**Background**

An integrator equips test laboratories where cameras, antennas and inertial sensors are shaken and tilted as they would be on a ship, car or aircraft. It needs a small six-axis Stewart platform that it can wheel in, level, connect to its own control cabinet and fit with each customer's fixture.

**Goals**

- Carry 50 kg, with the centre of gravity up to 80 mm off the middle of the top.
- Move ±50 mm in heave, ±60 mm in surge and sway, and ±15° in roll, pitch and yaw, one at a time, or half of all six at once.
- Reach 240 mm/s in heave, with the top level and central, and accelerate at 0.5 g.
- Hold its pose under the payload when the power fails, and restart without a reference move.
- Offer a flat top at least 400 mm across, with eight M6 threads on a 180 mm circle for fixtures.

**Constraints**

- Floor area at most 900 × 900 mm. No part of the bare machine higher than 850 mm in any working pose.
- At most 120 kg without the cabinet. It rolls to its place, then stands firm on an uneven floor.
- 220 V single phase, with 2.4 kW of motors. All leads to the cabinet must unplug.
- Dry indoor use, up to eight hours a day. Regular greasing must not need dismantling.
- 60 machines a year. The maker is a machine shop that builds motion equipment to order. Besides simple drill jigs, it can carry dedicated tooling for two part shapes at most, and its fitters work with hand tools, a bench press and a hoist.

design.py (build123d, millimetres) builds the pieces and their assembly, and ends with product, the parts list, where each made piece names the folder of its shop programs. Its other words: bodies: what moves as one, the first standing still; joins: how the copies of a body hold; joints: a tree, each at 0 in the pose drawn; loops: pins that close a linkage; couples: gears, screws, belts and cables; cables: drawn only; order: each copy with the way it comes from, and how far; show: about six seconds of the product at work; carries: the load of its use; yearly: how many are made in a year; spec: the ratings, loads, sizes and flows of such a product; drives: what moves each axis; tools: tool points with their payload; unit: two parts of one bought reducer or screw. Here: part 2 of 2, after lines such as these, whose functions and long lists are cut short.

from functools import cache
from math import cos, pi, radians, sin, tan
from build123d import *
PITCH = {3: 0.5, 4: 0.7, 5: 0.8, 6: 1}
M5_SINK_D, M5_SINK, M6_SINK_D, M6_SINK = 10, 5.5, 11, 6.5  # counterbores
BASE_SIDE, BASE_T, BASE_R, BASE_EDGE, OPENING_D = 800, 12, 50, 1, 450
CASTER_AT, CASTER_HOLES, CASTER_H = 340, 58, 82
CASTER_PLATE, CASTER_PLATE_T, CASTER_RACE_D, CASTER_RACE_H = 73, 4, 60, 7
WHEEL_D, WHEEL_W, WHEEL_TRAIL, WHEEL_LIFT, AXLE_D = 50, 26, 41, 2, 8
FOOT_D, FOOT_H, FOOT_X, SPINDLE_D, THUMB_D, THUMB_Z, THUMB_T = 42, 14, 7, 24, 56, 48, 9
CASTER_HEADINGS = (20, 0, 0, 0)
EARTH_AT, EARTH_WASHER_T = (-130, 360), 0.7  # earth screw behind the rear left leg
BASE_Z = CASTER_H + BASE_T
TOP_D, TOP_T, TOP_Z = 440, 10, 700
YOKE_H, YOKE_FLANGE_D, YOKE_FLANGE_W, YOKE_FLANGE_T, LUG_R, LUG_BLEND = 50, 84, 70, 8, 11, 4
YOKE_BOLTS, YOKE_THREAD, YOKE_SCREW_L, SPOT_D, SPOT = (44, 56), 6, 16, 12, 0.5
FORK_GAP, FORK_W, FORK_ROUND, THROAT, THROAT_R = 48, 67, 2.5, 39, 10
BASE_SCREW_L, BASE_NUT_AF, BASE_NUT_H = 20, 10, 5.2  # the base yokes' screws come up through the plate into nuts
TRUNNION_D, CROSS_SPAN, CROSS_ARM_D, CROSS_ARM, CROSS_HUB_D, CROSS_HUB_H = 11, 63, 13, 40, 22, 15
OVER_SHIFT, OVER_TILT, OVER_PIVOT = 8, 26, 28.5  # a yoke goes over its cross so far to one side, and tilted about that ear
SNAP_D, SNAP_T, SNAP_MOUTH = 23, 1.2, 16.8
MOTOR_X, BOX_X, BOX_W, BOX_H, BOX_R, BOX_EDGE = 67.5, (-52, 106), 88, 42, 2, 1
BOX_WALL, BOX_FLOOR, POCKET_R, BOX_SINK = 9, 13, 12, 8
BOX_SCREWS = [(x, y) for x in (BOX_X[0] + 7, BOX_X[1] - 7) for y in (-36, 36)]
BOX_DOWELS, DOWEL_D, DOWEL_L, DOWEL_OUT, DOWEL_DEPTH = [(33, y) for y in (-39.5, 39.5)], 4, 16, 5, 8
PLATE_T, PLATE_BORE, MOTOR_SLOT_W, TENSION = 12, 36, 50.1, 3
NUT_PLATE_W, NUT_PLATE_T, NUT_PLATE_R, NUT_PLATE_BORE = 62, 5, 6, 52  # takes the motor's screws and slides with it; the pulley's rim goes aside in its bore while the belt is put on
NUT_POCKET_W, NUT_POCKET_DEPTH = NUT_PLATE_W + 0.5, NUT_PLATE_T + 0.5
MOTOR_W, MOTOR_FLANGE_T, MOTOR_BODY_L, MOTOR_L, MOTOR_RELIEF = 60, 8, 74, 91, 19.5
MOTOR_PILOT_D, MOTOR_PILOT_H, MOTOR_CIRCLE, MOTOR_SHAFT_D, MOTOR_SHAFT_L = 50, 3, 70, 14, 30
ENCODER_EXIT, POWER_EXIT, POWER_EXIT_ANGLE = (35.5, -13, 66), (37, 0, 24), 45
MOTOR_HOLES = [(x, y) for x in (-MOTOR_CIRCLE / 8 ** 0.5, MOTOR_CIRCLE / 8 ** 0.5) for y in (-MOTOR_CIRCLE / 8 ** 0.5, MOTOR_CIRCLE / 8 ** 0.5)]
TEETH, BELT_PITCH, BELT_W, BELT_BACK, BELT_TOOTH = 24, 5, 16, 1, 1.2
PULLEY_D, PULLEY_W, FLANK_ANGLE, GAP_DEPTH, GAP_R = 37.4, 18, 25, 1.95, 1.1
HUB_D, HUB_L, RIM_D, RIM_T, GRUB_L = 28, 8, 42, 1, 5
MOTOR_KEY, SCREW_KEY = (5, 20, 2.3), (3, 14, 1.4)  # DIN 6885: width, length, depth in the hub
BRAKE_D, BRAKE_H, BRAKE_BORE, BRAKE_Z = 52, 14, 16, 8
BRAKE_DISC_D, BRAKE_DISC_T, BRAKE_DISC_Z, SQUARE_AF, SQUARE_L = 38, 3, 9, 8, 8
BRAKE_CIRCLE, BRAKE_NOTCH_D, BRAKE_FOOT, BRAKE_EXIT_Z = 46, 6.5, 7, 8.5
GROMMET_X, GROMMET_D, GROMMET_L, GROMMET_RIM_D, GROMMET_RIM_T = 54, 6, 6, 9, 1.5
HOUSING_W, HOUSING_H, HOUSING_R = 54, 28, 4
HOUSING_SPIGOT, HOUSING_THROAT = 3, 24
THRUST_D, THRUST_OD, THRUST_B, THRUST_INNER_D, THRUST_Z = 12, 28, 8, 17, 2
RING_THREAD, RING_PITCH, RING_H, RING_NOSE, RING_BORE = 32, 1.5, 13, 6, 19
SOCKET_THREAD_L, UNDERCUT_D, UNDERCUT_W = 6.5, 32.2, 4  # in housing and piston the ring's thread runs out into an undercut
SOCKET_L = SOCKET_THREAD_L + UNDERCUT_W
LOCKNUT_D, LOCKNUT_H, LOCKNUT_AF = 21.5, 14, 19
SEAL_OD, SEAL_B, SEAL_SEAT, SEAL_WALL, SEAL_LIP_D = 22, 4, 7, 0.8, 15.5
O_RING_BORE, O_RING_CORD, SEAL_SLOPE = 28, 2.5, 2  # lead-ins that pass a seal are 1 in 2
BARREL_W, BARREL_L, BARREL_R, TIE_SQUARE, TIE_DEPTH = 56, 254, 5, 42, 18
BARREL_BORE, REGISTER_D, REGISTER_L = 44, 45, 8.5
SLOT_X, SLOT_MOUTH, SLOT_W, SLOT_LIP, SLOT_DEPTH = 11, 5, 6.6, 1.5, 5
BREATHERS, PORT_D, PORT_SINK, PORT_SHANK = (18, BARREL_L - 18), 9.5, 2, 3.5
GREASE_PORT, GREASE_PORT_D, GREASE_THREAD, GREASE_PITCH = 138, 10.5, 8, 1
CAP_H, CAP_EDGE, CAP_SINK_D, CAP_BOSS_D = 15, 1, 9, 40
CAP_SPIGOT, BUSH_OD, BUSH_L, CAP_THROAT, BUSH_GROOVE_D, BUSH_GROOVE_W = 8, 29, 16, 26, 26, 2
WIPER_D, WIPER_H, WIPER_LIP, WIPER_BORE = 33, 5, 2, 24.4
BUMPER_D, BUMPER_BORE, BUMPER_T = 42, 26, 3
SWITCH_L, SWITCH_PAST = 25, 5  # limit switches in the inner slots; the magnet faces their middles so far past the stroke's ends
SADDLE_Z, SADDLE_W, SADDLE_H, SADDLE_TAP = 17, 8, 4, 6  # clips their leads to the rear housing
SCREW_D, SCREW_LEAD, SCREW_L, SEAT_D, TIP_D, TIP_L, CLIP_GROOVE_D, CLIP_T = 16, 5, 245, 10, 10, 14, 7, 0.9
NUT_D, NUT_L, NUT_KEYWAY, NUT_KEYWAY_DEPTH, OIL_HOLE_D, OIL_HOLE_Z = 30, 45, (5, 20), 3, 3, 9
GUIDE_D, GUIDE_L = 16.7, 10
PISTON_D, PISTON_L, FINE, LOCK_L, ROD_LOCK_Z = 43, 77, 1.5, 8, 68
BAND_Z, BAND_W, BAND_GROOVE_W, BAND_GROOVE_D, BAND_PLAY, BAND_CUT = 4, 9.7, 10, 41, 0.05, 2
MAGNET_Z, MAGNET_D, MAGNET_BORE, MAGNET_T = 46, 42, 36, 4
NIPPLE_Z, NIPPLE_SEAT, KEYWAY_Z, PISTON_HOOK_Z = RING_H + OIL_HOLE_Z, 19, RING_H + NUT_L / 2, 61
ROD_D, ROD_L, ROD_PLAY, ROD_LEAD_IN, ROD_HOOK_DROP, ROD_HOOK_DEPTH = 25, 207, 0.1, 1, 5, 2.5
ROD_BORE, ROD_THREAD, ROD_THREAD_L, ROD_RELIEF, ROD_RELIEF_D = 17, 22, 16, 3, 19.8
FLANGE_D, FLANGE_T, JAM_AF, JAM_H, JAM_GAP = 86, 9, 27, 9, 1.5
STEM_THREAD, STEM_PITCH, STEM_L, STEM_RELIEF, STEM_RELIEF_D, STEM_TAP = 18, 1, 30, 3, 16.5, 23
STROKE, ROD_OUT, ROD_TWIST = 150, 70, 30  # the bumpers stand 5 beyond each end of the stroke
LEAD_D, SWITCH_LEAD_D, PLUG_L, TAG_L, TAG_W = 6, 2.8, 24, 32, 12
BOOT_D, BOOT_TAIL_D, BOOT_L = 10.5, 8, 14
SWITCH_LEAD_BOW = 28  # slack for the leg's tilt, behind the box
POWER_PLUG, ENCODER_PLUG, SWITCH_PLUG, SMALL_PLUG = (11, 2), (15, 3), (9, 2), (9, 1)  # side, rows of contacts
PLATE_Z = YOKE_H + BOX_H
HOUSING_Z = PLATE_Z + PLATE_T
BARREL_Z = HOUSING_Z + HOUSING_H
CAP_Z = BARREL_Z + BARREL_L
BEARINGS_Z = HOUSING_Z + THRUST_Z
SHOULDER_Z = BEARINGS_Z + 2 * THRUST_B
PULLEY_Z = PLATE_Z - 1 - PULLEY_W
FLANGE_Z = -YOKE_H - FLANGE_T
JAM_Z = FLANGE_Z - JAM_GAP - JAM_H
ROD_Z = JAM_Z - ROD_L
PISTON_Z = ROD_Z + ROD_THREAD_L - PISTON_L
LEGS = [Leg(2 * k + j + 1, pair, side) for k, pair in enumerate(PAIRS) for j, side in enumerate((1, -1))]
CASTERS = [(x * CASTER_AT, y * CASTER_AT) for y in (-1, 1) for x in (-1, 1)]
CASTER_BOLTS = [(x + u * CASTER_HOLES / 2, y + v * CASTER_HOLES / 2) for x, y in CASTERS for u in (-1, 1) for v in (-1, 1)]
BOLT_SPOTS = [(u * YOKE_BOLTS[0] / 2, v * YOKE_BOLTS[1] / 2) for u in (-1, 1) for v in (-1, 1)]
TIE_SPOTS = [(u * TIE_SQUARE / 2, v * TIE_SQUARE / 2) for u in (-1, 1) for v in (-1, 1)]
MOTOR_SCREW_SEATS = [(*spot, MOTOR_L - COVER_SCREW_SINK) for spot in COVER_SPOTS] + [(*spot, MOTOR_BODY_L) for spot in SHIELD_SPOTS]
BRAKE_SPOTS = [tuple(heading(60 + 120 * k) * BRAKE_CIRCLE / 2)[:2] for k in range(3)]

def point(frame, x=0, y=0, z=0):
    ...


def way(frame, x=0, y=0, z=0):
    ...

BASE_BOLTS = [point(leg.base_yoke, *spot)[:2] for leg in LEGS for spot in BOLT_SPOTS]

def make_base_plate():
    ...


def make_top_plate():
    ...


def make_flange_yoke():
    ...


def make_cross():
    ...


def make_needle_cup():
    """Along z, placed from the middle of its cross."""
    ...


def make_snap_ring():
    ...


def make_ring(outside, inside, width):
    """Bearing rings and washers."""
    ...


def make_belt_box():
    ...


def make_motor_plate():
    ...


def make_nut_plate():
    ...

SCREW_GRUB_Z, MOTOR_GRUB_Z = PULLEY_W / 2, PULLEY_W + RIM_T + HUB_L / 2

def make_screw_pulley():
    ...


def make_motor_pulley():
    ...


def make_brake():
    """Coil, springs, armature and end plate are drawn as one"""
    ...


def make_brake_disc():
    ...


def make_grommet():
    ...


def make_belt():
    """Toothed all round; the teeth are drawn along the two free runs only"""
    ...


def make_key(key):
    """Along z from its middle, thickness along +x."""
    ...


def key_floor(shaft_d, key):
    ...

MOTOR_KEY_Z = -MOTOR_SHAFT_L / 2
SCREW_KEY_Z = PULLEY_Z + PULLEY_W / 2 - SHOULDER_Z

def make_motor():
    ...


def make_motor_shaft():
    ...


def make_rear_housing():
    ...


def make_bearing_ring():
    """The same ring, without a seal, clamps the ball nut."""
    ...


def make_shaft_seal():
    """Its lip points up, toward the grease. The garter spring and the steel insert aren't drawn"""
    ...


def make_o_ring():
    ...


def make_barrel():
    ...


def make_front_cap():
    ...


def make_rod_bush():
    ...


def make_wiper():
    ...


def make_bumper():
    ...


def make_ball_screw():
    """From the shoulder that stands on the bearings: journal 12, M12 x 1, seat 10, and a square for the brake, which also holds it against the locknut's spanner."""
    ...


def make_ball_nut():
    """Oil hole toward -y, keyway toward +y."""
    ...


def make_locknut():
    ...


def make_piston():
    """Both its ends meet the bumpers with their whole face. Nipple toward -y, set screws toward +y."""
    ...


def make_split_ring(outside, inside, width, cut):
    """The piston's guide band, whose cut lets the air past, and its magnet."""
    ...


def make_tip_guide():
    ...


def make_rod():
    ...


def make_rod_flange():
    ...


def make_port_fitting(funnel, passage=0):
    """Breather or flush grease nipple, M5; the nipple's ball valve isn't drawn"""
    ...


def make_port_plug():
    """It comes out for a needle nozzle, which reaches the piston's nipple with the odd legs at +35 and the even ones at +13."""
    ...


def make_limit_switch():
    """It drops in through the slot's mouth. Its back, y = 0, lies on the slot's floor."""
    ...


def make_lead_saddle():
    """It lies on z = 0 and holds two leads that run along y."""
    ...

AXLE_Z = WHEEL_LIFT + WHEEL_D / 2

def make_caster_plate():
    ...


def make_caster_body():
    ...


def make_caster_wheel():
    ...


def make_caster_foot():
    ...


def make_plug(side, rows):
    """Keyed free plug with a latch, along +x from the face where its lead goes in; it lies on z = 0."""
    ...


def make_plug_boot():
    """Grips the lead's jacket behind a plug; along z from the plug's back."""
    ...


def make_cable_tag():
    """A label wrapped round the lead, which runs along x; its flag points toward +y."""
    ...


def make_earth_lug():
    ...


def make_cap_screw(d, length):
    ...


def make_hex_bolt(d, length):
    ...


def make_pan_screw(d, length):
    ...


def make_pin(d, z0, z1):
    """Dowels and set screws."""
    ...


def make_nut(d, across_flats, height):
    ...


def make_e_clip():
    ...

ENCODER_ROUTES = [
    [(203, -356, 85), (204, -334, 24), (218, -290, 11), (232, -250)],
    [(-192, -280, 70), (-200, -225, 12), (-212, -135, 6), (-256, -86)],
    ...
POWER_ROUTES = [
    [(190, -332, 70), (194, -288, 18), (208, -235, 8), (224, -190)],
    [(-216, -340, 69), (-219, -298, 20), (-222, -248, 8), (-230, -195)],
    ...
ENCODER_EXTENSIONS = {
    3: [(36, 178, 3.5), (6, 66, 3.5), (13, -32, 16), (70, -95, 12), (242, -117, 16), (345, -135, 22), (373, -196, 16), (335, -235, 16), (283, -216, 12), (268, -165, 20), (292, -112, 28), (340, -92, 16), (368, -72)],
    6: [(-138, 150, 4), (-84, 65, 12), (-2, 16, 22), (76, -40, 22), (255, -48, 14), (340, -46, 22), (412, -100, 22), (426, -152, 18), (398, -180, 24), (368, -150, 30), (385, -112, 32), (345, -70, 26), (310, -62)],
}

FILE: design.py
POWER_EXTENSIONS = {
    3: [(44, 170, 10), (24, 93, 10), (42, 0, 10), (100, -40, 3.5), (165, -130, 3.5), (230, -215, 3.5), (323, -232, 3.5), (381, -271, 10), (410, -332, 6), (408, -383, 3.5), (367, -407, 3.5), (310, -382, 3.5), (291, -313, 3.5), (312, -268, 4), (345, -250)],
    6: [(-209, 50, 3.5), (-174, -33, 3.5), (-94, -60, 3.5), (-6, -51, 6), (76, -55, 10), (234, -84, 3.5), (328, -100, 3.5), (392, -130, 3.5), (404, -168, 3.5), (360, -172, 3.5), (315, -150, 4), (285, -145)],
}
TAG_SIDES = [(-1, 1), (1, 1), (-1, 1), (1, 1), (-1, -1), (1, 1)]  # each leg's encoder and power lead: 1 left, -1 right
EARTH_ROUTE = [(-180, 368, 3), (-225, 375)]


def on_base(route, plug):
    """The route's points in space, the last at the middle of its plug."""
    return [Vector(x, y, BASE_Z + (z[0] if z else plug[0] / 2)) for x, y, *z in route]


def through_boot(points):
    """The route, and on straight through a boot to its plug."""
    return [*points, Vector(point(plug_place(points), BOOT_L, 0, points[-1].Z - BASE_Z))]


def plug_place(points):
    run = points[-1] - points[-2]
    return Plane((points[-1].X, points[-1].Y, BASE_Z), (run.X, run.Y, 0), (0, 0, 1)).location


def laid(start, points, straight=1):
    """Cable points with their directions, from what start gives to the plug; so many of the last run straight into it."""
    line = [Vector(start[-1][1]), *points]
    ways = [((b - a).normalized() + (c - b).normalized()) for a, b, c in zip(line, line[1:-straight], line[2:])] + [Vector(way(plug_place(points), x=1))] * straight
    return start + [["base", tuple(p), tuple(w.normalized())] for p, w in zip(points, ways)]


def fixed(body, frame, spot, direction):
    return [body, point(frame, *spot), tuple(Vector(way(frame, *direction)).normalized())]


def mate(place):
    return place * Pos(2 * PLUG_L, 0, 0) * Rot(0, 0, 180)


def tag_place(lead, side):
    """On the lead's last bend before its plug, the flag level and to that side."""
    _, spot, run = lead["through"][-3]
    flag = Vector(0, 0, side).cross(Vector(run))
    return Plane(spot, run, Vector(run).cross(flag)).location


def switch_z(end):
    """Underside of a limit switch: it trips just past the working stroke, and stays tripped with the piston on its bumper."""
    return LEGS[0].length + PISTON_Z + MAGNET_Z + MAGNET_T / 2 + (STROKE - ROD_OUT + SWITCH_PAST if end > 0 else -ROD_OUT - SWITCH_PAST) - SWITCH_L / 2


def tail(leg, inward, runs, plug):
    """A thin lead's end on the base: so far inward of the leg's lower cross, running between two distances toward its motor."""
    across = Vector(leg.box_pin.X, leg.box_pin.Y, 0).normalized()
    first, last = [leg.lower - leg.base_pin * inward + across * run for run in runs]
    return on_base([(first.X, first.Y, 10), (last.X, last.Y)], plug)


def switch_route(leg):
    return tail(leg, 98, (6, 30), SWITCH_PLUG)


def brake_route(leg):
    return tail(leg, 58, (48, 22), SMALL_PLUG)


encoder_leads = [through_boot(on_base(route, ENCODER_PLUG)) for route in ENCODER_ROUTES]
power_leads = [through_boot(on_base(route, POWER_PLUG)) for route in POWER_ROUTES]
encoder_plugs = [plug_place(lead) for lead in encoder_leads]
power_plugs = [plug_place(lead) for lead in power_leads]
cables, tags = [], []
for leg in LEGS:
    body = f"barrel {leg.n}"
    out = (cos(radians(POWER_EXIT_ANGLE)), 0, -sin(radians(POWER_EXIT_ANGLE)))
    cables += [
        {"d": LEAD_D, "finish": "#5fa844 plastic", "through": laid([fixed(body, leg.motor, ENCODER_EXIT, (0, 0, -1)), fixed(body, leg.motor, (45, -15, 5), (1, 0, -4))], encoder_leads[leg.n - 1], 2)},
        {"d": LEAD_D, "finish": "#f07818 plastic", "through": laid([fixed(body, leg.motor, POWER_EXIT, out), fixed(body, leg.motor, (53, 0, -8), (1, 0, -4))], power_leads[leg.n - 1], 2)}]
    tags += [tag_place(lead, side) for lead, side in zip(cables[-2:], TAG_SIDES[leg.n - 1])]
    for end in (-1, 1):
        x, y = end * SLOT_X, BARREL_W / 2 - SLOT_DEPTH / 2
        clipped = [(x, (HOUSING_W + SWITCH_LEAD_D) / 2, HOUSING_Z + SADDLE_Z + side * SADDLE_W / 2) for side in (1, -1)]
        run = [(spot, (0, 0, -1)) for spot in ((x, y, switch_z(end)), (x, y, BARREL_Z + 30), (x, BARREL_W / 2 + 2, BARREL_Z + 4), *clipped)]
        run += [((x, BOX_W / 2 - 4, HOUSING_Z + 3), (0, 1, 0)), ((x / 2, BOX_W / 2 + 10, PLATE_Z), (0, 0, -1))]
        bow = switch_route(leg)[0] + (Vector(0, 0, 1) - leg.box_pin) * SWITCH_LEAD_BOW + leg.base_pin * end * SWITCH_LEAD_D
        cables.append({"d": SWITCH_LEAD_D, "finish": "black plastic", "through": laid([fixed(body, leg.barrel, *step) for step in run], [bow, *switch_route(leg)])})
    exit_z = YOKE_H + BRAKE_Z + BRAKE_EXIT_Z
    run = [((BRAKE_D / 2, 0, exit_z), (1, 0, 0)), ((GROMMET_X - 9, 0, exit_z), (1, 0, 0)), ((GROMMET_X, 0, exit_z - 9), (0, 0, -1)), ((GROMMET_X, 0, YOKE_H - 6), (0, 0, -1))]
    slack = fixed("base", leg.box, (GROMMET_X + 18, 0, -5), (0, 0, -1))
    cables.append({"d": SWITCH_LEAD_D, "finish": "black plastic", "through": laid([fixed(body, leg.box, *step) for step in run] + [slack], brake_route(leg))})
for extensions, plugs, plug, colour in ((ENCODER_EXTENSIONS, encoder_plugs, ENCODER_PLUG, "#5fa844"), (POWER_EXTENSIONS, power_plugs, POWER_PLUG, "#f07818")):
    for n, route in extensions.items():
        coupling, points = mate(plugs[n - 1]), through_boot(on_base(route, plug))
        plugs += [coupling, plug_place(points)]
        cables.append({"d": LEAD_D, "finish": f"{colour} plastic", "through": laid([fixed("base", coupling, (x, 0, plug[0] / 2), (-1, 0, 0)) for x in (0, -BOOT_L)], points, 2)})
earth = Location((*EARTH_AT, BASE_Z + EARTH_WASHER_T), (0, 0, 180))
switch_plugs = [plug_place(switch_route(leg)) for leg in LEGS]
brake_plugs = [plug_place(brake_route(leg)) for leg in LEGS]
earth_plug = plug_place(on_base(EARTH_ROUTE, SMALL_PLUG))
cables.append({"d": 4, "finish": "#9ab52a plastic", "through": laid([fixed("base", earth, (20, 0, 2.5), (1, 0, 0))], on_base(EARTH_ROUTE, SMALL_PLUG))})


# ---------------------------------------------------------------- assembly

FLIP = Rot(180, 0, 0)
ALONG_X, ALONG_Y = Plane.YZ.location, Rot(-90, 0, 0)
casters = [Location((x, y, 0)) for x, y in CASTERS]
swivelled = [place * Rot(0, 0, angle) for place, angle in zip(casters, CASTER_HEADINGS)]
ears = [yoke * Rot(0, 0, half) * ALONG_X for leg in LEGS for yoke in leg.yokes for half in (0, 180)]
grooves = [yoke * Pos(sign * (FORK_GAP - SNAP_T) / 2, 0, 0) * ALONG_X * Location((0, 0, -SNAP_T / 2), (0, 0, 90 - 90 * leg.outward(yoke)))
           for leg in LEGS for yoke in leg.yokes for sign in (1, -1)]
screw_pulleys = [leg.box * Pos(0, 0, PULLEY_Z) for leg in LEGS]
motor_pulleys = [leg.box * Pos(MOTOR_X, 0, PULLEY_Z) for leg in LEGS]
# A left-hand leg takes the same barrel end for end, so its grease port stands lower.
barrels = [leg.barrel * Pos(0, 0, BARREL_Z) * (Pos() if leg.n % 2 else Location((0, 0, BARREL_L), (0, 180, 0))) for leg in LEGS]
pistons = [leg.barrel * Pos(0, 0, leg.length + PISTON_Z) for leg in LEGS]
thrust_bearings = [leg.box * Pos(0, 0, BEARINGS_Z + k * THRUST_B) for leg in LEGS for k in (0, 1)]
brakes = [leg.box * Pos(0, 0, YOKE_H + BRAKE_Z) for leg in LEGS]
saddles = [leg.barrel * Pos(0, HOUSING_W / 2, HOUSING_Z + SADDLE_Z) * ALONG_Y for leg in LEGS]
boots = [place * Pos(0, 0, plug[0] / 2) * Rot(0, -90, 0) for places, plug in ((power_plugs, POWER_PLUG), (encoder_plugs, ENCODER_PLUG)) for place in places]
BOLT_Z = YOKE_FLANGE_T - YOKE_H - SPOT
PORT_Y = PORT_SINK - BARREL_W / 2

if __name__ == "__main__":
    flange_yoke, cross, cup, snap_ring = make_flange_yoke(), make_cross(), make_needle_cup(), make_snap_ring()
    thrust_outer, thrust_inner = make_ring(THRUST_OD, THRUST_INNER_D + 0.1, THRUST_B), make_ring(THRUST_INNER_D, THRUST_D, THRUST_B)
    box, motor_plate, housing, bearing_ring, barrel, cap = make_belt_box(), make_motor_plate(), make_rear_housing(), make_bearing_ring(), make_barrel(), make_front_cap()
    motor, motor_shaft, motor_pulley, screw_pulley, belt = make_motor(), make_motor_shaft(), make_motor_pulley(), make_screw_pulley(), make_belt()
    brake, brake_disc, grommet, nut_plate = make_brake(), make_brake_disc(), make_grommet(), make_nut_plate()
    motor_key, screw_key, grub, piston_lock = make_key(MOTOR_KEY), make_key(SCREW_KEY), make_pin(4, -GRUB_L, 0), make_pin(5, -LOCK_L, 0)
    ball_screw, ball_nut, locknut, guide, e_clip = make_ball_screw(), make_ball_nut(), make_locknut(), make_tip_guide(), make_e_clip()
    piston, rod, rod_flange, bush, wiper, bumper = make_piston(), make_rod(), make_rod_flange(), make_rod_bush(), make_wiper(), make_bumper()
    band, magnet = make_split_ring(BARREL_BORE - BAND_PLAY, BAND_GROOVE_D, BAND_W, BAND_CUT), make_split_ring(MAGNET_D, MAGNET_BORE, MAGNET_T, 0.5)
    breather, nipple, port_plug = make_port_fitting(2.5), make_port_fitting(5, 1.5), make_port_plug()
    switch, saddle, pan_screw, caster_bolt = make_limit_switch(), make_lead_saddle(), make_pan_screw(3, 8), make_hex_bolt(6, 12)
    jam_nut, dowel = make_nut(STEM_THREAD, JAM_AF, JAM_H), make_pin(DOWEL_D, 0, DOWEL_L)
    caster_plate, caster_body, caster_wheel, caster_foot = make_caster_plate(), make_caster_body(), make_caster_wheel(), make_caster_foot()
    power_plug, encoder_plug, switch_plug, small_plug = make_plug(*POWER_PLUG), make_plug(*ENCODER_PLUG), make_plug(*SWITCH_PLUG), make_plug(*SMALL_PLUG)
    shaft_seal, o_ring, base_nut = make_shaft_seal(), make_o_ring(), make_nut(YOKE_THREAD, BASE_NUT_AF, BASE_NUT_H)
    tag, boot = make_cable_tag(), make_plug_boot()

    assembly = Compound(children=[
        Location((0, 0, CASTER_H)) * make_base_plate(),  # Base plate-1
        Location((0, 0, TOP_Z - TOP_T)) * make_top_plate(),  # Top plate-1
        *[place * caster_plate for place in casters],  # Caster plate
        *[place * caster_body for place in swivelled],  # Caster body
        *[place * Pos(-WHEEL_TRAIL, 0, AXLE_Z) * Rot(90, 0, 0) * caster_wheel for place in swivelled],  # Caster wheel
        *[place * Pos(FOOT_X, 0, 0) * caster_foot for place in swivelled],  # Caster foot
        *[Pos(x, y, CASTER_H - CASTER_PLATE_T) * FLIP * caster_bolt for x, y in CASTER_BOLTS],  # Caster bolt
        *[yoke * flange_yoke for leg in LEGS for yoke in leg.yokes],  # Flange yoke
        *[place * cross for leg in LEGS for place in (leg.lower_cross, leg.upper_cross)],  # Cross
        *[ear * cup for ear in ears],  # Needle cup
        *[place * snap_ring for place in grooves],  # Snap ring
        *[Pos(x, y, CASTER_H + M6_SINK) * FLIP * make_cap_screw(YOKE_THREAD, BASE_SCREW_L) for x, y in BASE_BOLTS],  # Base yoke screw
        *[leg.base_yoke * Pos(*spot, BOLT_Z) * base_nut for leg in LEGS for spot in BOLT_SPOTS],  # Base yoke nut
        *[leg.box_yoke * Pos(*spot, BOLT_Z) * make_cap_screw(YOKE_THREAD, YOKE_SCREW_L) for leg in LEGS for spot in BOLT_SPOTS],  # Box yoke screw
        *[leg.rod_yoke * Pos(*spot, BOLT_Z) * make_cap_screw(YOKE_THREAD, YOKE_SCREW_L) for leg in LEGS for spot in BOLT_SPOTS],  # Rod yoke screw
        *[leg.top_yoke * Pos(*spot, BOLT_Z) * make_cap_screw(YOKE_THREAD, YOKE_SCREW_L) for leg in LEGS for spot in BOLT_SPOTS],  # Top yoke screw
        *[leg.box * Pos(0, 0, YOKE_H) * box for leg in LEGS],  # Belt box
        *[leg.box * Pos(*spot, YOKE_H + BOX_SINK) * FLIP * make_cap_screw(5, 45) for leg in LEGS for spot in BOX_SCREWS],  # Box screw
        *[place * brake for place in brakes],  # Brake
        *[place * Pos(0, 0, BRAKE_DISC_Z) * brake_disc for place in brakes],  # Brake disc
        *[place * Pos(*spot, BRAKE_FOOT) * make_cap_screw(3, 12) for place in brakes for spot in BRAKE_SPOTS],  # Brake screw
        *[leg.box * Pos(GROMMET_X, 0, YOKE_H) * grommet for leg in LEGS],  # Grommet
        *[leg.box * Pos(*spot, PLATE_Z - DOWEL_OUT) * dowel for leg in LEGS for spot in BOX_DOWELS],  # Dowel
        *[leg.box * Pos(0, 0, PLATE_Z) * motor_plate for leg in LEGS],  # Motor plate
        *[leg.box * Pos(*spot, PLATE_Z + M5_SINK) * FLIP * make_cap_screw(5, 50) for leg in LEGS for spot in TIE_SPOTS],  # Tie screw
        *[leg.motor * motor for leg in LEGS],  # Motor
        *[leg.motor * motor_shaft for leg in LEGS],  # Motor shaft
        *[leg.motor * Pos(seat) * pan_screw for leg in LEGS for seat in MOTOR_SCREW_SEATS],  # Cover screw
        *[leg.motor * Pos(*spot, MOTOR_FLANGE_T) * make_cap_screw(5, 20) for leg in LEGS for spot in MOTOR_HOLES],  # Motor screw
        *[leg.motor * Pos(0, 0, NUT_POCKET_DEPTH - NUT_PLATE_T - PLATE_T) * nut_plate for leg in LEGS],  # Nut plate
        *[leg.motor * Pos(key_floor(MOTOR_SHAFT_D, MOTOR_KEY), 0, MOTOR_KEY_Z) * motor_key for leg in LEGS],  # Motor key
        *[place * motor_pulley for place in motor_pulleys],  # Motor pulley
        *[place * Pos(key_floor(MOTOR_SHAFT_D, MOTOR_KEY) + MOTOR_KEY[0] + GRUB_L, 0, MOTOR_GRUB_Z) * ALONG_X * grub for place in motor_pulleys],  # Motor set screw
        *[leg.box * Pos(0, 0, PULLEY_Z + (PULLEY_W - BELT_W) / 2) * belt for leg in LEGS],  # Belt
        *[place * screw_pulley for place in screw_pulleys],  # Screw pulley
        *[place * Pos(key_floor(SEAT_D, SCREW_KEY) + SCREW_KEY[0] + GRUB_L, 0, SCREW_GRUB_Z) * ALONG_X * grub for place in screw_pulleys],  # Pulley set screw
        *[leg.box * Pos(key_floor(SEAT_D, SCREW_KEY), 0, SHOULDER_Z + SCREW_KEY_Z) * screw_key for leg in LEGS],  # Screw key
        *[leg.barrel * Pos(0, 0, HOUSING_Z) * housing for leg in LEGS],  # Rear housing
        *[place * thrust_outer for place in thrust_bearings],  # Screw bearing outer
        *[place * thrust_inner for place in thrust_bearings],  # Screw bearing inner
        *[leg.box * Pos(0, 0, SHOULDER_Z) * bearing_ring for leg in LEGS],  # Bearing ring
        *[leg.box * Pos(0, 0, SHOULDER_Z + SEAL_SEAT - SEAL_B) * shaft_seal for leg in LEGS],  # Shaft seal
        *[leg.box * Pos(0, 0, SHOULDER_Z + RING_H - SOCKET_L + O_RING_CORD / 2) * o_ring for leg in LEGS],  # O-ring
        *[leg.box * Pos(0, 0, BEARINGS_Z) * locknut for leg in LEGS],  # Locknut
        *[leg.box * Pos(0, 0, SHOULDER_Z) * ball_screw for leg in LEGS],  # Ball screw
        *[leg.box * Pos(0, 0, SHOULDER_Z + SCREW_L) * guide for leg in LEGS],  # Tip guide
        *[leg.box * Pos(0, 0, SHOULDER_Z + SCREW_L + GUIDE_L) * e_clip for leg in LEGS],  # E-clip
        *[place * Pos(0, 0, RING_H) * ball_nut for place in pistons],  # Ball nut
        *[place * piston for place in pistons],  # Piston
        *[place * Pos(0, 0, RING_H) * FLIP * bearing_ring for place in pistons],  # Nut ring
        *[place * Pos(0, NUT_D / 2 - NUT_KEYWAY_DEPTH + LOCK_L, KEYWAY_Z) * ALONG_Y * piston_lock for place in pistons],  # Nut set screw
        *[place * Pos(0, ROD_THREAD / 2 + LOCK_L, ROD_LOCK_Z) * ALONG_Y * piston_lock for place in pistons],  # Piston set screw
        *[place * Pos(0, -NIPPLE_SEAT, NIPPLE_Z) * Rot(90, 0, 0) * nipple for place in pistons],  # Grease nipple
        *[place * Pos(0, 0, BAND_Z) * band for place in pistons],  # Guide band
        *[place * Pos(0, 0, MAGNET_Z) * magnet for place in pistons],  # Magnet
        *[leg.barrel * Pos(0, 0, leg.length + ROD_Z) * rod for leg in LEGS],  # Rod
        *[leg.rod_yoke * Pos(0, 0, JAM_Z) * jam_nut for leg in LEGS],  # Jam nut
        *[leg.rod_yoke * Pos(0, 0, FLANGE_Z) * rod_flange for leg in LEGS],  # Rod flange
        *[place * barrel for place in barrels],  # Barrel
        *[place * Pos(0, PORT_Y, z) * Rot(90, 0, 0) * breather for place in barrels for z in BREATHERS],  # Breather
        *[place * Pos(0, PORT_Y, GREASE_PORT) * Rot(90, 0, 0) * port_plug for place in barrels],  # Port plug
        *[leg.barrel * Pos(end * SLOT_X, BARREL_W / 2 - SLOT_DEPTH, switch_z(end)) * switch for leg in LEGS for end in (-1, 1)],  # Limit switch
        *[place * saddle for place in saddles],  # Lead saddle
        *[place * Pos(0, 0, SADDLE_H) * pan_screw for place in saddles],  # Saddle screw
        *[leg.box * Pos(0, 0, z) * bumper for leg in LEGS for z in (BARREL_Z + HOUSING_SPIGOT, CAP_Z - CAP_SPIGOT - BUMPER_T)],  # Bumper
        *[leg.box * Pos(0, 0, CAP_Z) * cap for leg in LEGS],  # Front cap
        *[leg.box * Pos(0, 0, CAP_Z - CAP_SPIGOT) * bush for leg in LEGS],  # Rod bush
        *[leg.box * Pos(0, 0, CAP_Z + CAP_H - WIPER_H) * wiper for leg in LEGS],  # Wiper
        *[leg.box * Pos(*spot, CAP_Z + CAP_H - M5_SINK) * make_cap_screw(5, 25) for leg in LEGS for spot in TIE_SPOTS],  # Cap screw
        *[place * power_plug for place in power_plugs],  # Power plug
        *[place * encoder_plug for place in encoder_plugs],  # Encoder plug
        *[place * boot for place in boots],  # Plug boot
        *[place * switch_plug for place in switch_plugs],  # Switch plug
        *[place * small_plug for place in brake_plugs],  # Brake plug
        earth_plug * small_plug,  # Earth plug-1
        *[place * tag for place in tags],  # Cable tag
        earth * make_earth_lug(),  # Earth lug-1
        earth * Pos(0, 0, -EARTH_WASHER_T) * make_ring(11, 6.4, EARTH_WASHER_T),  # Toothed washer-1
        earth * Pos(0, 0, 1) * make_cap_screw(6, 12),  # Earth screw-1
    ])


# ---------------------------------------------------------------- product

def each(name, n, count=1, *which):
    """The copies of a piece in leg n, which has count of them; which picks among these."""
    return [f"{name}-{(n - 1) * count + k + 1}" for k in which or range(count)]


def put(copies, direction=None, travel=30):
    return {"put": copies, "from": tuple(direction), "travel": travel} if direction is not None else {"put": copies}


def thread(male, d, pitch, z0, z1, x=0, y=0):
    return {"male": male, "d": d, "pitch": pitch, "from": [x, y, z0], "to": [x, y, z1]}


def cross_thread(d, pitch, r0, r1, z):
    """A tapped hole along +x."""
    return {"male": False, "d": d, "pitch": pitch, "from": [r0, 0, z], "to": [r1, 0, z]}


def made(folder, material, finish, **more):
    return {"folder": folder, "material": material, "finish": finish, **more}


def bought(name, finish, material, grams, **more):
    return {"bought": name, "finish": finish, "material": material, "grams": grams, **more}


def group(name, direction, travel, *steps):
    return [{"group": name, "steps": list(steps)}, put([f"@{name}"], direction, travel)]


def yoke_set(n, k):
    """The leg's yoke k with its cups, rings and screws: 0 base, 1 box, 2 rod, 3 top."""
    return each("Flange yoke", n, 4, k) + each("Needle cup", n, 8, 2 * k, 2 * k + 1) + each("Snap ring", n, 8, 2 * k, 2 * k + 1) + each(YOKE_SCREWS[k], n, 4)


def leg_bodies(n):
    def of(*rows):
        return [copy for name, *count in rows for copy in each(name, n, *count)]
    return {
        f"lower cross {n}": each("Cross", n, 2, 0),
        f"barrel {n}": yoke_set(n, 1) + of(
            ("Belt box",), ("Box screw", 4), ("Brake",), ("Brake screw", 3), ("Grommet",), ("Dowel", 2), ("Motor plate",), ("Tie screw", 4),
            ("Motor",), ("Cover screw", 8), ("Motor screw", 4), ("Nut plate",), ("Belt",), ("Rear housing",), ("Screw bearing outer", 2),
            ("Bearing ring",), ("Shaft seal",), ("O-ring",), ("Barrel",), ("Breather", 2), ("Port plug",), ("Limit switch", 2), ("Bumper", 2), ("Front cap",),
            ("Rod bush",), ("Wiper",), ("Cap screw", 4), ("Lead saddle",), ("Saddle screw",)),
        f"rotor {n}": of(("Motor shaft",), ("Motor key",), ("Motor pulley",), ("Motor set screw",)),
        f"screw {n}": of(("Ball screw",), ("Screw bearing inner", 2), ("Locknut",), ("Screw key",), ("Screw pulley",), ("Pulley set screw",), ("Brake disc",), ("Tip guide",), ("E-clip",)),
        f"rod {n}": yoke_set(n, 2) + of(
            ("Rod",), ("Ball nut",), ("Piston",), ("Nut ring",), ("Nut set screw",), ("Piston set screw",), ("Grease nipple",), ("Guide band",), ("Magnet",),
            ("Jam nut",), ("Rod flange",)),
        f"upper cross {n}": each("Cross", n, 2, 1),
    }

def leg_joins(n):
    yokes, cups = each("Flange yoke", n, 4), each("Needle cup", n, 8)
    pairs = [("Rod bush", 1, "Front cap", "press"), ("Wiper", 1, "Front cap", "press"), ("Grommet", 1, "Belt box", "press"), ("Magnet", 1, "Piston", "glue"),
             ("Shaft seal", 1, "Bearing ring", "press"),
             ("Dowel", 2, "Motor plate", "press"),  # the dowels are m6 in reamed holes, drawn at size
             ("Limit switch", 2, "Barrel", "clamp")]  # by the switch's own cam screw, which isn't drawn
    return ([[cup, yokes[k // 2], "press"] for k, cup in enumerate(cups)]
            + [[ring, cup, "snap"] for ring, cup in zip(each("Snap ring", n, 8), cups)]
            + [[copy, f"{host}-{n}", how] for name, count, host, how in pairs for copy in each(name, n, count)]
            + [[bumper, f"{host}-{n}", "glue"] for bumper, host in zip(each("Bumper", n, 2), ("Rear housing", "Front cap"))])


def leg_joints(leg):
    """The rod is free to turn in its barrel: the two crosses keep it from spinning with the screw, and it twists as the top moves."""
    n = leg.n

    def hinge(name, on, moves, at, axis):
        return {"name": f"{name} {n}", "type": "hinge", "on": on, "moves": f"{moves} {n}", "at": tuple(at), "axis": tuple(axis)}
    return [
        hinge("base pin", "base", "lower cross", leg.lower, leg.base_pin),
        hinge("box pin", f"lower cross {n}", "barrel", leg.lower, leg.box_pin),
        {"name": f"leg {n}", "type": "turn-slide", "on": f"barrel {n}", "moves": f"rod {n}", "at": point(leg.box, z=CAP_Z), "axis": tuple(leg.along),
         "range": {"slide": [-ROD_OUT, STROKE - ROD_OUT], "turn": [-ROD_TWIST, ROD_TWIST]}},
        hinge("screw", f"barrel {n}", "screw", point(leg.box, z=BEARINGS_Z + THRUST_B), leg.along),
        hinge("motor", f"barrel {n}", "rotor", point(leg.motor), leg.along),
        hinge("rod pin", f"rod {n}", "upper cross", leg.upper, leg.rod_pin),
    ]


def joint_steps(leg, cross, *yokes):
    """A universal joint, built under the bench press: each yoke is tilted over the cross, then takes its cups and rings."""
    steps = [put(each("Cross", leg.n, 2, cross))]
    for k in yokes:
        yoke, there = leg.yokes[k], [copy for step in steps for copy in step["put"]]
        steps.append({"put": each("Flange yoke", leg.n, 4, k), "aside": {copy: way(yoke, x=-OVER_SHIFT) for copy in there},
                      "at": point(yoke, x=-OVER_PIVOT), "lead": 0.1 * 360 / OVER_TILT, "path": [way(yoke, y=0.1), way(yoke, -19, 0, -1), way(yoke, -22, 0, -45)]})
        for j, sign in enumerate((1, -1)):
            steps += [put(each("Needle cup", leg.n, 8, 2 * k + j), way(yoke, x=sign), 20), put(each("Snap ring", leg.n, 8, 2 * k + j), way(yoke, y=leg.outward(yoke)), 34)]
    return steps


def bolt_steps(leg, k):
    """The screws of a finished joint's yoke k; one end of the joint is still free, and is swung aside for a straight driver."""
    return [{"put": each(YOKE_SCREWS[k], leg.n, 4, j), "path": [way(leg.yokes[k], z=YOKE_SCREW_L + 1), way(leg.yokes[k], y=y)]} for j, (_, y) in enumerate(BOLT_SPOTS)]


def cylinder_steps(leg):
    """One cylinder with both its joints, built on the bench. Its length is set, alike for all six, by the screw's square before the box and brake go on."""
    n, up, down, side = leg.n, leg.along, -leg.along, leg.box_pin
    outward, inward = way(leg.barrel, y=-1), way(leg.barrel, y=1)

    def step(name, direction=None, travel=30, *count):
        return put(each(name, n, *count), direction, travel)
    return [
        step("Rear housing"),
        *[put(each("Screw bearing outer", n, 2, k) + each("Screw bearing inner", n, 2, k), up) for k in (0, 1)],
        step("O-ring", up, 15), *group(f"ring {n}", up, 15, step("Bearing ring"), step("Shaft seal", down, 10)), step("Bumper", up, 10, 2, 0),
        *group(f"spindle {n}", up, 80, put(each("Ball screw", n) + each("Ball nut", n)), step("Tip guide", up, 20), step("E-clip", -side, 15),
               step("Piston", up, 175), step("Nut set screw", inward, 12), step("Nut ring", down, 165), step("Rod", up, 115), step("Piston set screw", inward, 12),
               step("Grease nipple", outward, 10), *[{"put": each(strip, n), "in_place": "wound"} for strip in ("Guide band", "Magnet")]),
        step("Locknut", down, 50),
        *group(f"tube {n}", up, 355, step("Barrel"), step("Breather", outward, 10, 2), step("Port plug", outward, 10)),
        *group(f"cap {n}", up, 110, step("Front cap"), step("Rod bush", down, 20), step("Wiper", up, 10), step("Bumper", down, 10, 2, 1)),
        step("Cap screw", up, 35, 4),
        # A hook spanner holds the rod still, its nipple facing the port; the bare flange is screwed in, clocked for its yoke, and locked.
        *group(f"flange {n}", up, 25, step("Rod flange"), step("Jam nut", down)),
        step("Limit switch", inward, 10, 2), step("Lead saddle", inward, 10), step("Saddle screw", inward, 12),
        step("Motor plate", down, 45), step("Tie screw", down, 60, 4), step("Dowel", down, 15, 2),
        step("Screw key", side, 10), step("Screw pulley", down, 30), step("Pulley set screw", side, 12),
        *group(f"motor {n}", up, 40, put(each("Motor", n) + each("Motor shaft", n)), step("Cover screw", up, 30, 8), step("Motor key", side, 10),
               step("Motor pulley", down, 30), step("Motor set screw", side, 10)),
        step("Nut plate", down, 30),
        # The motor is drawn out of its pilot's slot and set toward the barrel, so that the belt passes the pulley's rim slack; then it is seated and screwed on.
        {"put": each("Belt", n), "in_place": "wound"},
        *[{"put": each("Motor screw", n, 4, k, k + 2), "path": [tuple(up * 22), way(leg.box, y=y)]} for k, y in enumerate((-30, 30))],
        *group(f"box {n}", down, 35, step("Belt box"), put(each("Brake", n) + each("Brake disc", n), up, 40), step("Brake screw", up, 30, 3), step("Grommet", down, 10)),
        step("Box screw", down, 55, 4),
        *group(f"lower joint {n}", down, 10, *joint_steps(leg, 0, 1, 0)), *bolt_steps(leg, 1),
        *group(f"upper joint {n}", up, 10, *joint_steps(leg, 1, 3, 2)), *bolt_steps(leg, 2),
    ]


UPWARD, DOWNWARD = (0, 0, 1), (0, 0, -1)


def top_steps():
    """The top hangs in a hoist by its payload holes. Each cylinder is bolted under it, swung aside for the driver, and its foot is then held out by a strap."""
    steps = [put(["Top plate-1"])]
    for leg in LEGS:
        steps += [*group(f"cylinder {leg.n}", DOWNWARD, 10, *cylinder_steps(leg)), *bolt_steps(leg, 3)]
    return steps


def foot_steps(leg):
    """A base yoke's nuts are held from the side, and a straight driver sets the screws from under the base."""
    nuts = [{"put": each("Base yoke nut", leg.n, 4, k, k + 2), "path": [(0, 0, 2 * SPOT), way(leg.base_yoke, y=BOLT_SPOTS[k][1])]} for k in (0, 1)]
    return [*nuts, put(each("Base yoke screw", leg.n, 4), DOWNWARD)]


def order():
    steps = [put(["Base plate-1"])]
    for k, (x, y) in enumerate(CASTERS):
        steps.append(put([f"Caster {part}-{k + 1}" for part in ("plate", "body", "wheel", "foot")], DOWNWARD, 20))
        steps += [{"put": each("Caster bolt", k + 1, 4, j), "path": [[0, 0, -13], [bx - x, by - y, 0]]} for j, (bx, by) in enumerate(CASTER_BOLTS[4 * k:4 * k + 4])]
    # The base stands on trestles. The top is lowered and the feet are led into their pilots one by one; it gives way to each, so no rod
    # has to move along its screw, the brakes stay shut, and no power is needed. The hoist holds it until the last foot is bolted.
    steps += group("top with legs", UPWARD, 30, *top_steps()) + [step for leg in LEGS for step in foot_steps(leg)]
    steps += [put(["Toothed washer-1"], UPWARD, 10), put(["Earth lug-1"], UPWARD, 10), put(["Earth screw-1"], UPWARD, 15)]
    steps += [put([plug], UPWARD, 20) for plug in LOOSE_PLUGS] + [put(PLUG_BOOTS, UPWARD, 20)]  # plugs and boots come fitted to their leads
    return steps + [{"put": each("Cable tag", 1, len(tags)), "in_place": "tied"}]  # wrapped round and stuck to themselves


def pose(shift=(0, 0, 0), turn=(0, 0, 0)):
    """The six strokes that put the top in that pose."""
    centre = Vector(0, 0, LEGS[0].upper.Z)
    move = Location(centre + Vector(shift), turn)
    return {f"leg {leg.n}.slide": round((Vector(point(move, *(leg.upper - centre))) - leg.lower).length - leg.length, 1) for leg in LEGS}


LOOSE_PLUGS = [f"{name} plug-{k + 1}" for name, places in (("Power", power_plugs), ("Encoder", encoder_plugs), ("Switch", switch_plugs), ("Brake", brake_plugs), ("Earth", [earth_plug]))
               for k in range(len(places))]
PLUG_BOOTS = each("Plug boot", 1, len(boots))
YOKE_SCREWS = [f"{where} yoke screw" for where in ("Base", "Box", "Rod", "Top")]
YOKE_SCREW = f"ISO4762 M{YOKE_THREAD}x{YOKE_SCREW_L}"
ALLOY, BLACK_ALLOY, BLACK_STEEL = "aluminium 6061-T6", "black anodised", "blackened steel"
CASTER = "levelling caster 60F, 250 kg"
MOTOR = "AC servo motor 60 mm, 220 V 400 W 2.8 A, 1.27 N m, 3000 rpm, with batteryless multi-turn absolute encoder, 17 bits a turn and 16 bits of turns"
BRAKE = "spring-applied holding brake 52 x 14, 1 N m, 24 V 7 W, disc with 8 mm square hole"
BALL_SCREW = "ball screw 16 x 5 C7 with preloaded cylindrical nut 30 x 45, ends machined, with a hard ground collar 16 x 13"
THRUST_BEARING = "angular contact bearing 7001 AC 2RS, 12 x 28 x 8, sealed and greased for life, of a matched DB pair with light preload"
THREADED_RING = made("bearing_ring", "free-cutting steel 11SMnPb30", BLACK_STEEL, threads=[thread(True, RING_THREAD, RING_PITCH, RING_NOSE, RING_H)])
MOTOR_TORQUE, MOTOR_PEAK, MOTOR_RPM, EFFICIENCY = 1.27, 3.8, 3000, 0.85
THRUST_PER_NM = 2000 * pi * EFFICIENCY / SCREW_LEAD
PAYLOAD, SWAY, HEAVE, TILT = 50, 60, 50, 15

product = {
    "name": "Small six-axis Stewart platform",
    "yearly": 60,
    "pieces": {
        "Base plate": made("base_plate", "mild steel S235", "black paint"),
        "Top plate": made("top_plate", ALLOY, BLACK_ALLOY),
        "Flange yoke": made("flange_yoke", "alloy steel 42CrMo4", BLACK_STEEL),
        "Belt box": made("belt_box", ALLOY, BLACK_ALLOY),
        "Motor plate": made("motor_plate", ALLOY, BLACK_ALLOY),
        "Nut plate": made("nut_plate", "mild steel S235", "zinc steel"),
        "Rear housing": made("rear_housing", ALLOY, BLACK_ALLOY, threads=[thread(False, RING_THREAD, RING_PITCH, HOUSING_H + HOUSING_SPIGOT, HOUSING_H + HOUSING_SPIGOT - SOCKET_THREAD_L)]),
        "Bearing ring": THREADED_RING,
        "Nut ring": THREADED_RING,
        "Barrel": made("barrel", "aluminium 6063-T6", "anodised aluminium"),
        "Front cap": made("front_cap", ALLOY, BLACK_ALLOY),
        "Rod bush": made("rod_bush", "phosphor bronze", "bronze"),
        "Bumper": made("bumper", "rubber NBR", "black rubber"),
        "Piston": made("piston", ALLOY, "aluminium", threads=[thread(False, RING_THREAD, RING_PITCH, 0, SOCKET_THREAD_L), thread(False, ROD_THREAD, FINE, PISTON_L, RING_H + NUT_L)]),
        "Tip guide": made("tip_guide", "acetal (POM)", "white plastic"),
        "Rod": made("rod", "steel C45", "chrome", threads=[thread(True, ROD_THREAD, FINE, 0, ROD_THREAD_L - ROD_RELIEF), thread(False, STEM_THREAD, STEM_PITCH, ROD_L, ROD_L - STEM_TAP)]),
        "Rod flange": made("rod_flange", "steel C45", "zinc steel", threads=[thread(True, STEM_THREAD, STEM_PITCH, -STEM_L, -STEM_RELIEF)]),
        "Caster plate": bought(CASTER, "zinc steel", "steel", 260),
        "Caster body": bought(CASTER, "#e6e0d2 paint", "aluminium", 300),
        "Caster wheel": bought(CASTER, "black plastic", "PA6", 80),
        "Caster foot": bought(CASTER, "black plastic", "PA6", 160),
        "Cross": bought("universal joint cross 20 x 68, case-hardened and ground", BLACK_STEEL, "steel", 135),
        "Needle cup": bought("sealed needle bearing cup 11 x 20 x 13.5", BLACK_STEEL, "steel", 22),
        "Snap ring": bought("circlip, C type, 18 x 1.2, for a 20 mm bearing cup", BLACK_STEEL, "spring steel", 1, flexible=True),
        "Motor": bought(MOTOR, "black paint", "aluminium", 1100, threads=[thread(False, 3, PITCH[3], z, z - 10, x, y) for x, y, z in MOTOR_SCREW_SEATS]),
        "Motor shaft": bought(MOTOR, "steel", "steel", 100),
        "Motor key": bought("parallel key DIN 6885 A 5 x 5 x 20", "steel", "steel", 4),
        "Screw key": bought("parallel key DIN 6885 A 3 x 3 x 14", "steel", "steel", 1),
        "Motor pulley": bought("timing pulley T5, 24 teeth, for a 16 belt, two flanges and hub, bore 14 with keyway", "aluminium", "aluminium", 52,
                               threads=[cross_thread(4, PITCH[4], HUB_D / 2, MOTOR_SHAFT_D / 2 + MOTOR_KEY[2], MOTOR_GRUB_Z)]),
        "Screw pulley": bought("timing pulley T5, 24 teeth, for a 16 belt, plain, bore 10 with keyway", "aluminium", "aluminium", 44,
                               threads=[cross_thread(4, PITCH[4], PULLEY_D / 2 - GAP_DEPTH, SEAT_D / 2 + SCREW_KEY[2], SCREW_GRUB_Z)]),
        "Brake": bought(BRAKE, "zinc steel", "steel", 160),
        "Brake disc": bought(BRAKE, "dark grey plastic", "bakelite", 7),
        "Grommet": bought("strain relief bush for a 6 mm hole and a 2.8 mm lead", "black plastic", "PA6", 0.3),
        "Belt": bought("timing belt T5, 16 wide, 255 long, polyurethane with steel cords", "black rubber", "TPU", 10),
        "Screw bearing outer": bought(THRUST_BEARING, "steel", "steel", 14),
        "Screw bearing inner": bought(THRUST_BEARING, "steel", "steel", 7),
        "Shaft seal": bought("radial shaft seal 16 x 22 x 4, NBR, with garter spring", "black rubber", "rubber NBR", 1.5),
        "O-ring": {"bought": f"ORING {O_RING_BORE}x{O_RING_CORD}", "material": "rubber NBR"},
        "Locknut": bought("precision locknut M12 x 1 with brass locking pads", BLACK_STEEL, "steel", 24, threads=[thread(False, THRUST_D, 1, -LOCKNUT_H, 0)]),
        "Ball screw": bought(BALL_SCREW, "steel", "steel", 400, threads=[thread(True, THRUST_D, 1, PULLEY_Z + PULLEY_W - SHOULDER_Z, 2 - 2 * THRUST_B)]),
        "Ball nut": bought(BALL_SCREW, "steel", "steel", 170),
        "Guide band": bought("piston guide band 9.7 x 1.5, filled PTFE, cut to length", "#6b5a3a plastic", "PTFE", 5, flexible=True),
        "Magnet": bought("split piston magnet 42 x 36 x 4, ferrite bonded in rubber", "dark grey plastic", "rubber NBR", 5),
        "Wiper": bought("rod wiper 25 x 33 x 5/7, polyurethane in a press-in case", "#3448b8 plastic", "TPU", 3),
        "Breather": bought("sintered brass breather plug M5", "brass", "brass", 2, threads=[thread(True, 5, PITCH[5], 0, -PORT_SHANK)]),
        "Grease nipple": bought("flush grease nipple DIN 3405, M5", "zinc steel", "steel", 1, threads=[thread(True, 5, PITCH[5], 0, -PORT_SHANK)]),
        "Port plug": bought("screw plug M8 x 1 with collar and hexagon socket", "zinc steel", "steel", 2, threads=[thread(True, GREASE_THREAD, GREASE_PITCH, 0, -PORT_SHANK)]),
        "Limit switch": bought("drop-in magnetic reed switch for T-slot, trips at 2.5 mT, 24 V 0.1 A, with clamp screw", "black plastic", "PA6", 4),
        "Lead saddle": bought("twin cable saddle for 3 mm leads, M3", "black plastic", "PA6", 1),
        "Jam nut": bought("thin hexagon nut DIN 439, M18 x 1", BLACK_STEEL, "steel", 26, threads=[thread(False, STEM_THREAD, STEM_PITCH, 0, JAM_H)]),
        "Power plug": bought("keyed 4-pole power plug (U, V, W, earth), 600 V 9 A", "white plastic", "PA6", 4),
        "Encoder plug": bought("keyed 9-pole signal plug, 5 V", "white plastic", "PA6", 7),
        "Plug boot": bought("adhesive-lined heat-shrink boot for a 6 mm lead", "black rubber", "rubber CR", 0.5),
        "Switch plug": bought("keyed 4-pole plug, 24 V 3 A", "black plastic", "PA6", 3),
        "Brake plug": bought("keyed 2-pole plug, 24 V 3 A", "black plastic", "PA6", 3),
        "Earth plug": bought("single-pole earth plug, 30 A", "black plastic", "PA6", 3),
        "Earth lug": bought("ring terminal M6 for 4 mm2", "zinc steel", "copper", 3),
        "Cable tag": bought("wrap-round cable flag", "#1f9a48 plastic", "PA6", 0.5),
        "Toothed washer": bought("toothed lock washer DIN 6797 A 6.4", "zinc steel", "spring steel", 0.3),
        "Earth screw": {"bought": "ISO4762 M6x12", "finish": "zinc steel"},
        "Caster bolt": {"bought": "ISO4017 M6x12", "finish": "zinc steel"},
        "Base yoke screw": {"bought": f"ISO4762 M{YOKE_THREAD}x{BASE_SCREW_L}", "finish": "zinc steel"},
        "Base yoke nut": {"bought": f"ISO4032 M{YOKE_THREAD}", "finish": "zinc steel"},
        "Box yoke screw": {"bought": YOKE_SCREW, "finish": "stainless steel"},
        "Rod yoke screw": {"bought": YOKE_SCREW, "finish": "stainless steel"},
        "Top yoke screw": {"bought": YOKE_SCREW, "finish": "stainless steel"},
        "Brake screw": {"bought": "ISO4762 M3x12", "finish": BLACK_STEEL},
        "Box screw": {"bought": "ISO4762 M5x45", "finish": BLACK_STEEL},
        "Tie screw": {"bought": "ISO4762 M5x50", "finish": BLACK_STEEL},
        "Cap screw": {"bought": "ISO4762 M5x25", "finish": BLACK_STEEL},
        "Motor screw": {"bought": "ISO4762 M5x20", "finish": BLACK_STEEL},
        "Cover screw": {"bought": "ISO7045 M3x8", "finish": "zinc steel"},  # the motor comes with them fitted
        "Motor set screw": {"bought": "ISO4026 M4x5"},
        "Pulley set screw": {"bought": "ISO4026 M4x5"},
        "Nut set screw": {"bought": "ISO4026 M5x8"},
        "Piston set screw": bought("set screw M5 x 8 with brass tip", BLACK_STEEL, "steel", 1, threads=[thread(True, 5, PITCH[5], 0, -LOCK_L)]),
        "Saddle screw": {"bought": "ISO7045 M3x8", "finish": BLACK_STEEL},
        "Dowel": {"bought": "ISO2338 4x16"},
        "E-clip": {"bought": "DIN6799 7"},
    },
    "bodies": {
        "base": ["Base plate-1"],
        "top": ["Top plate-1"] + [copy for leg in LEGS for copy in yoke_set(leg.n, 3)],
        **{name: copies for leg in LEGS for name, copies in leg_bodies(leg.n).items()},
    },
    # Every screw and threaded ring is set with thread locker, and each barrel's foot with flange sealant; these aren't listed
    "joins": ([join for leg in LEGS for join in leg_joins(leg.n)] + [[plug, "Base plate-1", "rests"] for plug in LOOSE_PLUGS]
              + [[boot, plug, "glue"] for boot, plug in zip(PLUG_BOOTS, LOOSE_PLUGS)]),
    # The crosses' pins list no range: the six strokes set them, and the forks meet from 70 degrees off straight
    # The controller keeps the top within SWAY, HEAVE or TILT, one at a time, or half of all six at once.
    # Not every mix of strokes can be reached: it works out the pose from the six lengths and stops at these limits, also when one leg is
    # jogged, at half the rated current. Within them, and in the homing run, the forks stay under 48 degrees and the boxes 12 apart.
    # A stroke is 30 turns of the motor. The encoders count turns without a battery, so the lengths are kept with the power off or a plug out.
    # A homing run sets the zeros: all six legs draw in together at 10 mm/s, and each stops on its lower switch. When the machine is new,
    # after work on a belt or motor, and after an encoder alarm or a switch that trips at the wrong count, no other move is allowed before it.
    # The casters stand on their feet, so their swivels and wheels have no joints
    "joints": [joint for leg in LEGS for joint in leg_joints(leg)] + [
        {"name": "top pin 1", "type": "hinge", "on": "upper cross 1", "moves": "top", "at": tuple(LEGS[0].upper), "axis": tuple(LEGS[0].top_pin)}],
    "loops": [{"between": [f"upper cross {leg.n}", "top"], "at": point(leg.top_yoke, x=side * (FORK_GAP + CROSS_SPAN) / 4), "axis": tuple(leg.top_pin)}
              for leg in LEGS[1:] for side in (-1, 1)],  # the two cups of each top yoke
    # The controller allows for the rod's twist, which moves the nut by one lead a turn; the couple leaves it out
    "couples": [couple for n in range(1, 7) for couple in (
        {"follows": f"screw {n}", "drive": f"leg {n}.slide", "ratio": -360 / SCREW_LEAD, "between": [f"Ball screw-{n}", f"Ball nut-{n}"], "unit": True},
        {"follows": f"motor {n}", "drive": f"screw {n}", "between": [f"Motor pulley-{n}", f"Screw pulley-{n}"], "belt": f"Belt-{n}"})],
    # The brake sits on the screw itself, so it holds 1250 N or more even without the belt.
    "drives": [{"joint": f"leg {n}.slide", "by": [f"Motor-{n}", f"Motor shaft-{n}"], "rated": round(MOTOR_TORQUE * THRUST_PER_NM, -1), "peak": round(MOTOR_PEAK * THRUST_PER_NM, -1),
                "speed": MOTOR_RPM / 60 * SCREW_LEAD, "brake": True} for n in range(1, 7)],
    "tools": [{"on": "Top plate-1", "at": [0, 0, TOP_Z], "payload_kg": PAYLOAD}],
    "carries": [{"on": ["Top plate-1"], "newtons": PAYLOAD * 10}],
    # The controller's cabinet is left out; its cables meet the plugs on the base. It holds:
    #   mains rail 220 V, 25 A, from isolator, breaker, filter and contactor: six 400 W drives, 2.8 A rated and 8.4 A peak each, which trip on overload
    #   24 V, 5 A rail from a power supply: motion controller, safety relay, limit switches, six brakes of 0.3 A
    #   5 V, 0.2 A from each drive: its encoder, which needs no supply to keep its count of turns
    #   the two-channel stop button, whose safety relay opens the contactor and the brakes' supply: the drives lose their torque,
    #   and the brakes close and hold the pose, as they do when any drive trips or the mains fail
    # Motor n: drive n's U, V, W and earth, by the orange lead (4 x 0.75 mm2) and Power plug-n
    # Encoder n: drive n's feedback input, by the green lead (3 shielded pairs) and Encoder plug-n
    # Brake n: drive n's brake output, through a relay with a varistor, by the black lead (2 x 0.25 mm2) and Brake plug-n
    # The two limit switches of leg n: drive n's two travel inputs, the lower one also its home input, by the black leads and Switch plug-n
    # Base: the cabinet's earth bar, by the green-yellow lead (4 mm2) and the Earth plug
    "cables": cables,
    "order": order(),
    "show": [{"move": move, "seconds": 0.7} for move in (
        pose((0, 0, HEAVE)), pose((0, 0, -HEAVE)), pose(turn=(TILT, 0, 0)), pose(turn=(0, TILT, 0)), pose(turn=(-TILT, 0, 0)),
        pose((SWAY, 0, 0)), pose((0, SWAY, 0)), pose(turn=(0, 0, TILT)), pose())],
    "spec": {"grams": 98000, "size": [BASE_SIDE, BASE_SIDE, TOP_Z], "volts": 220, "watts": 2400},
}
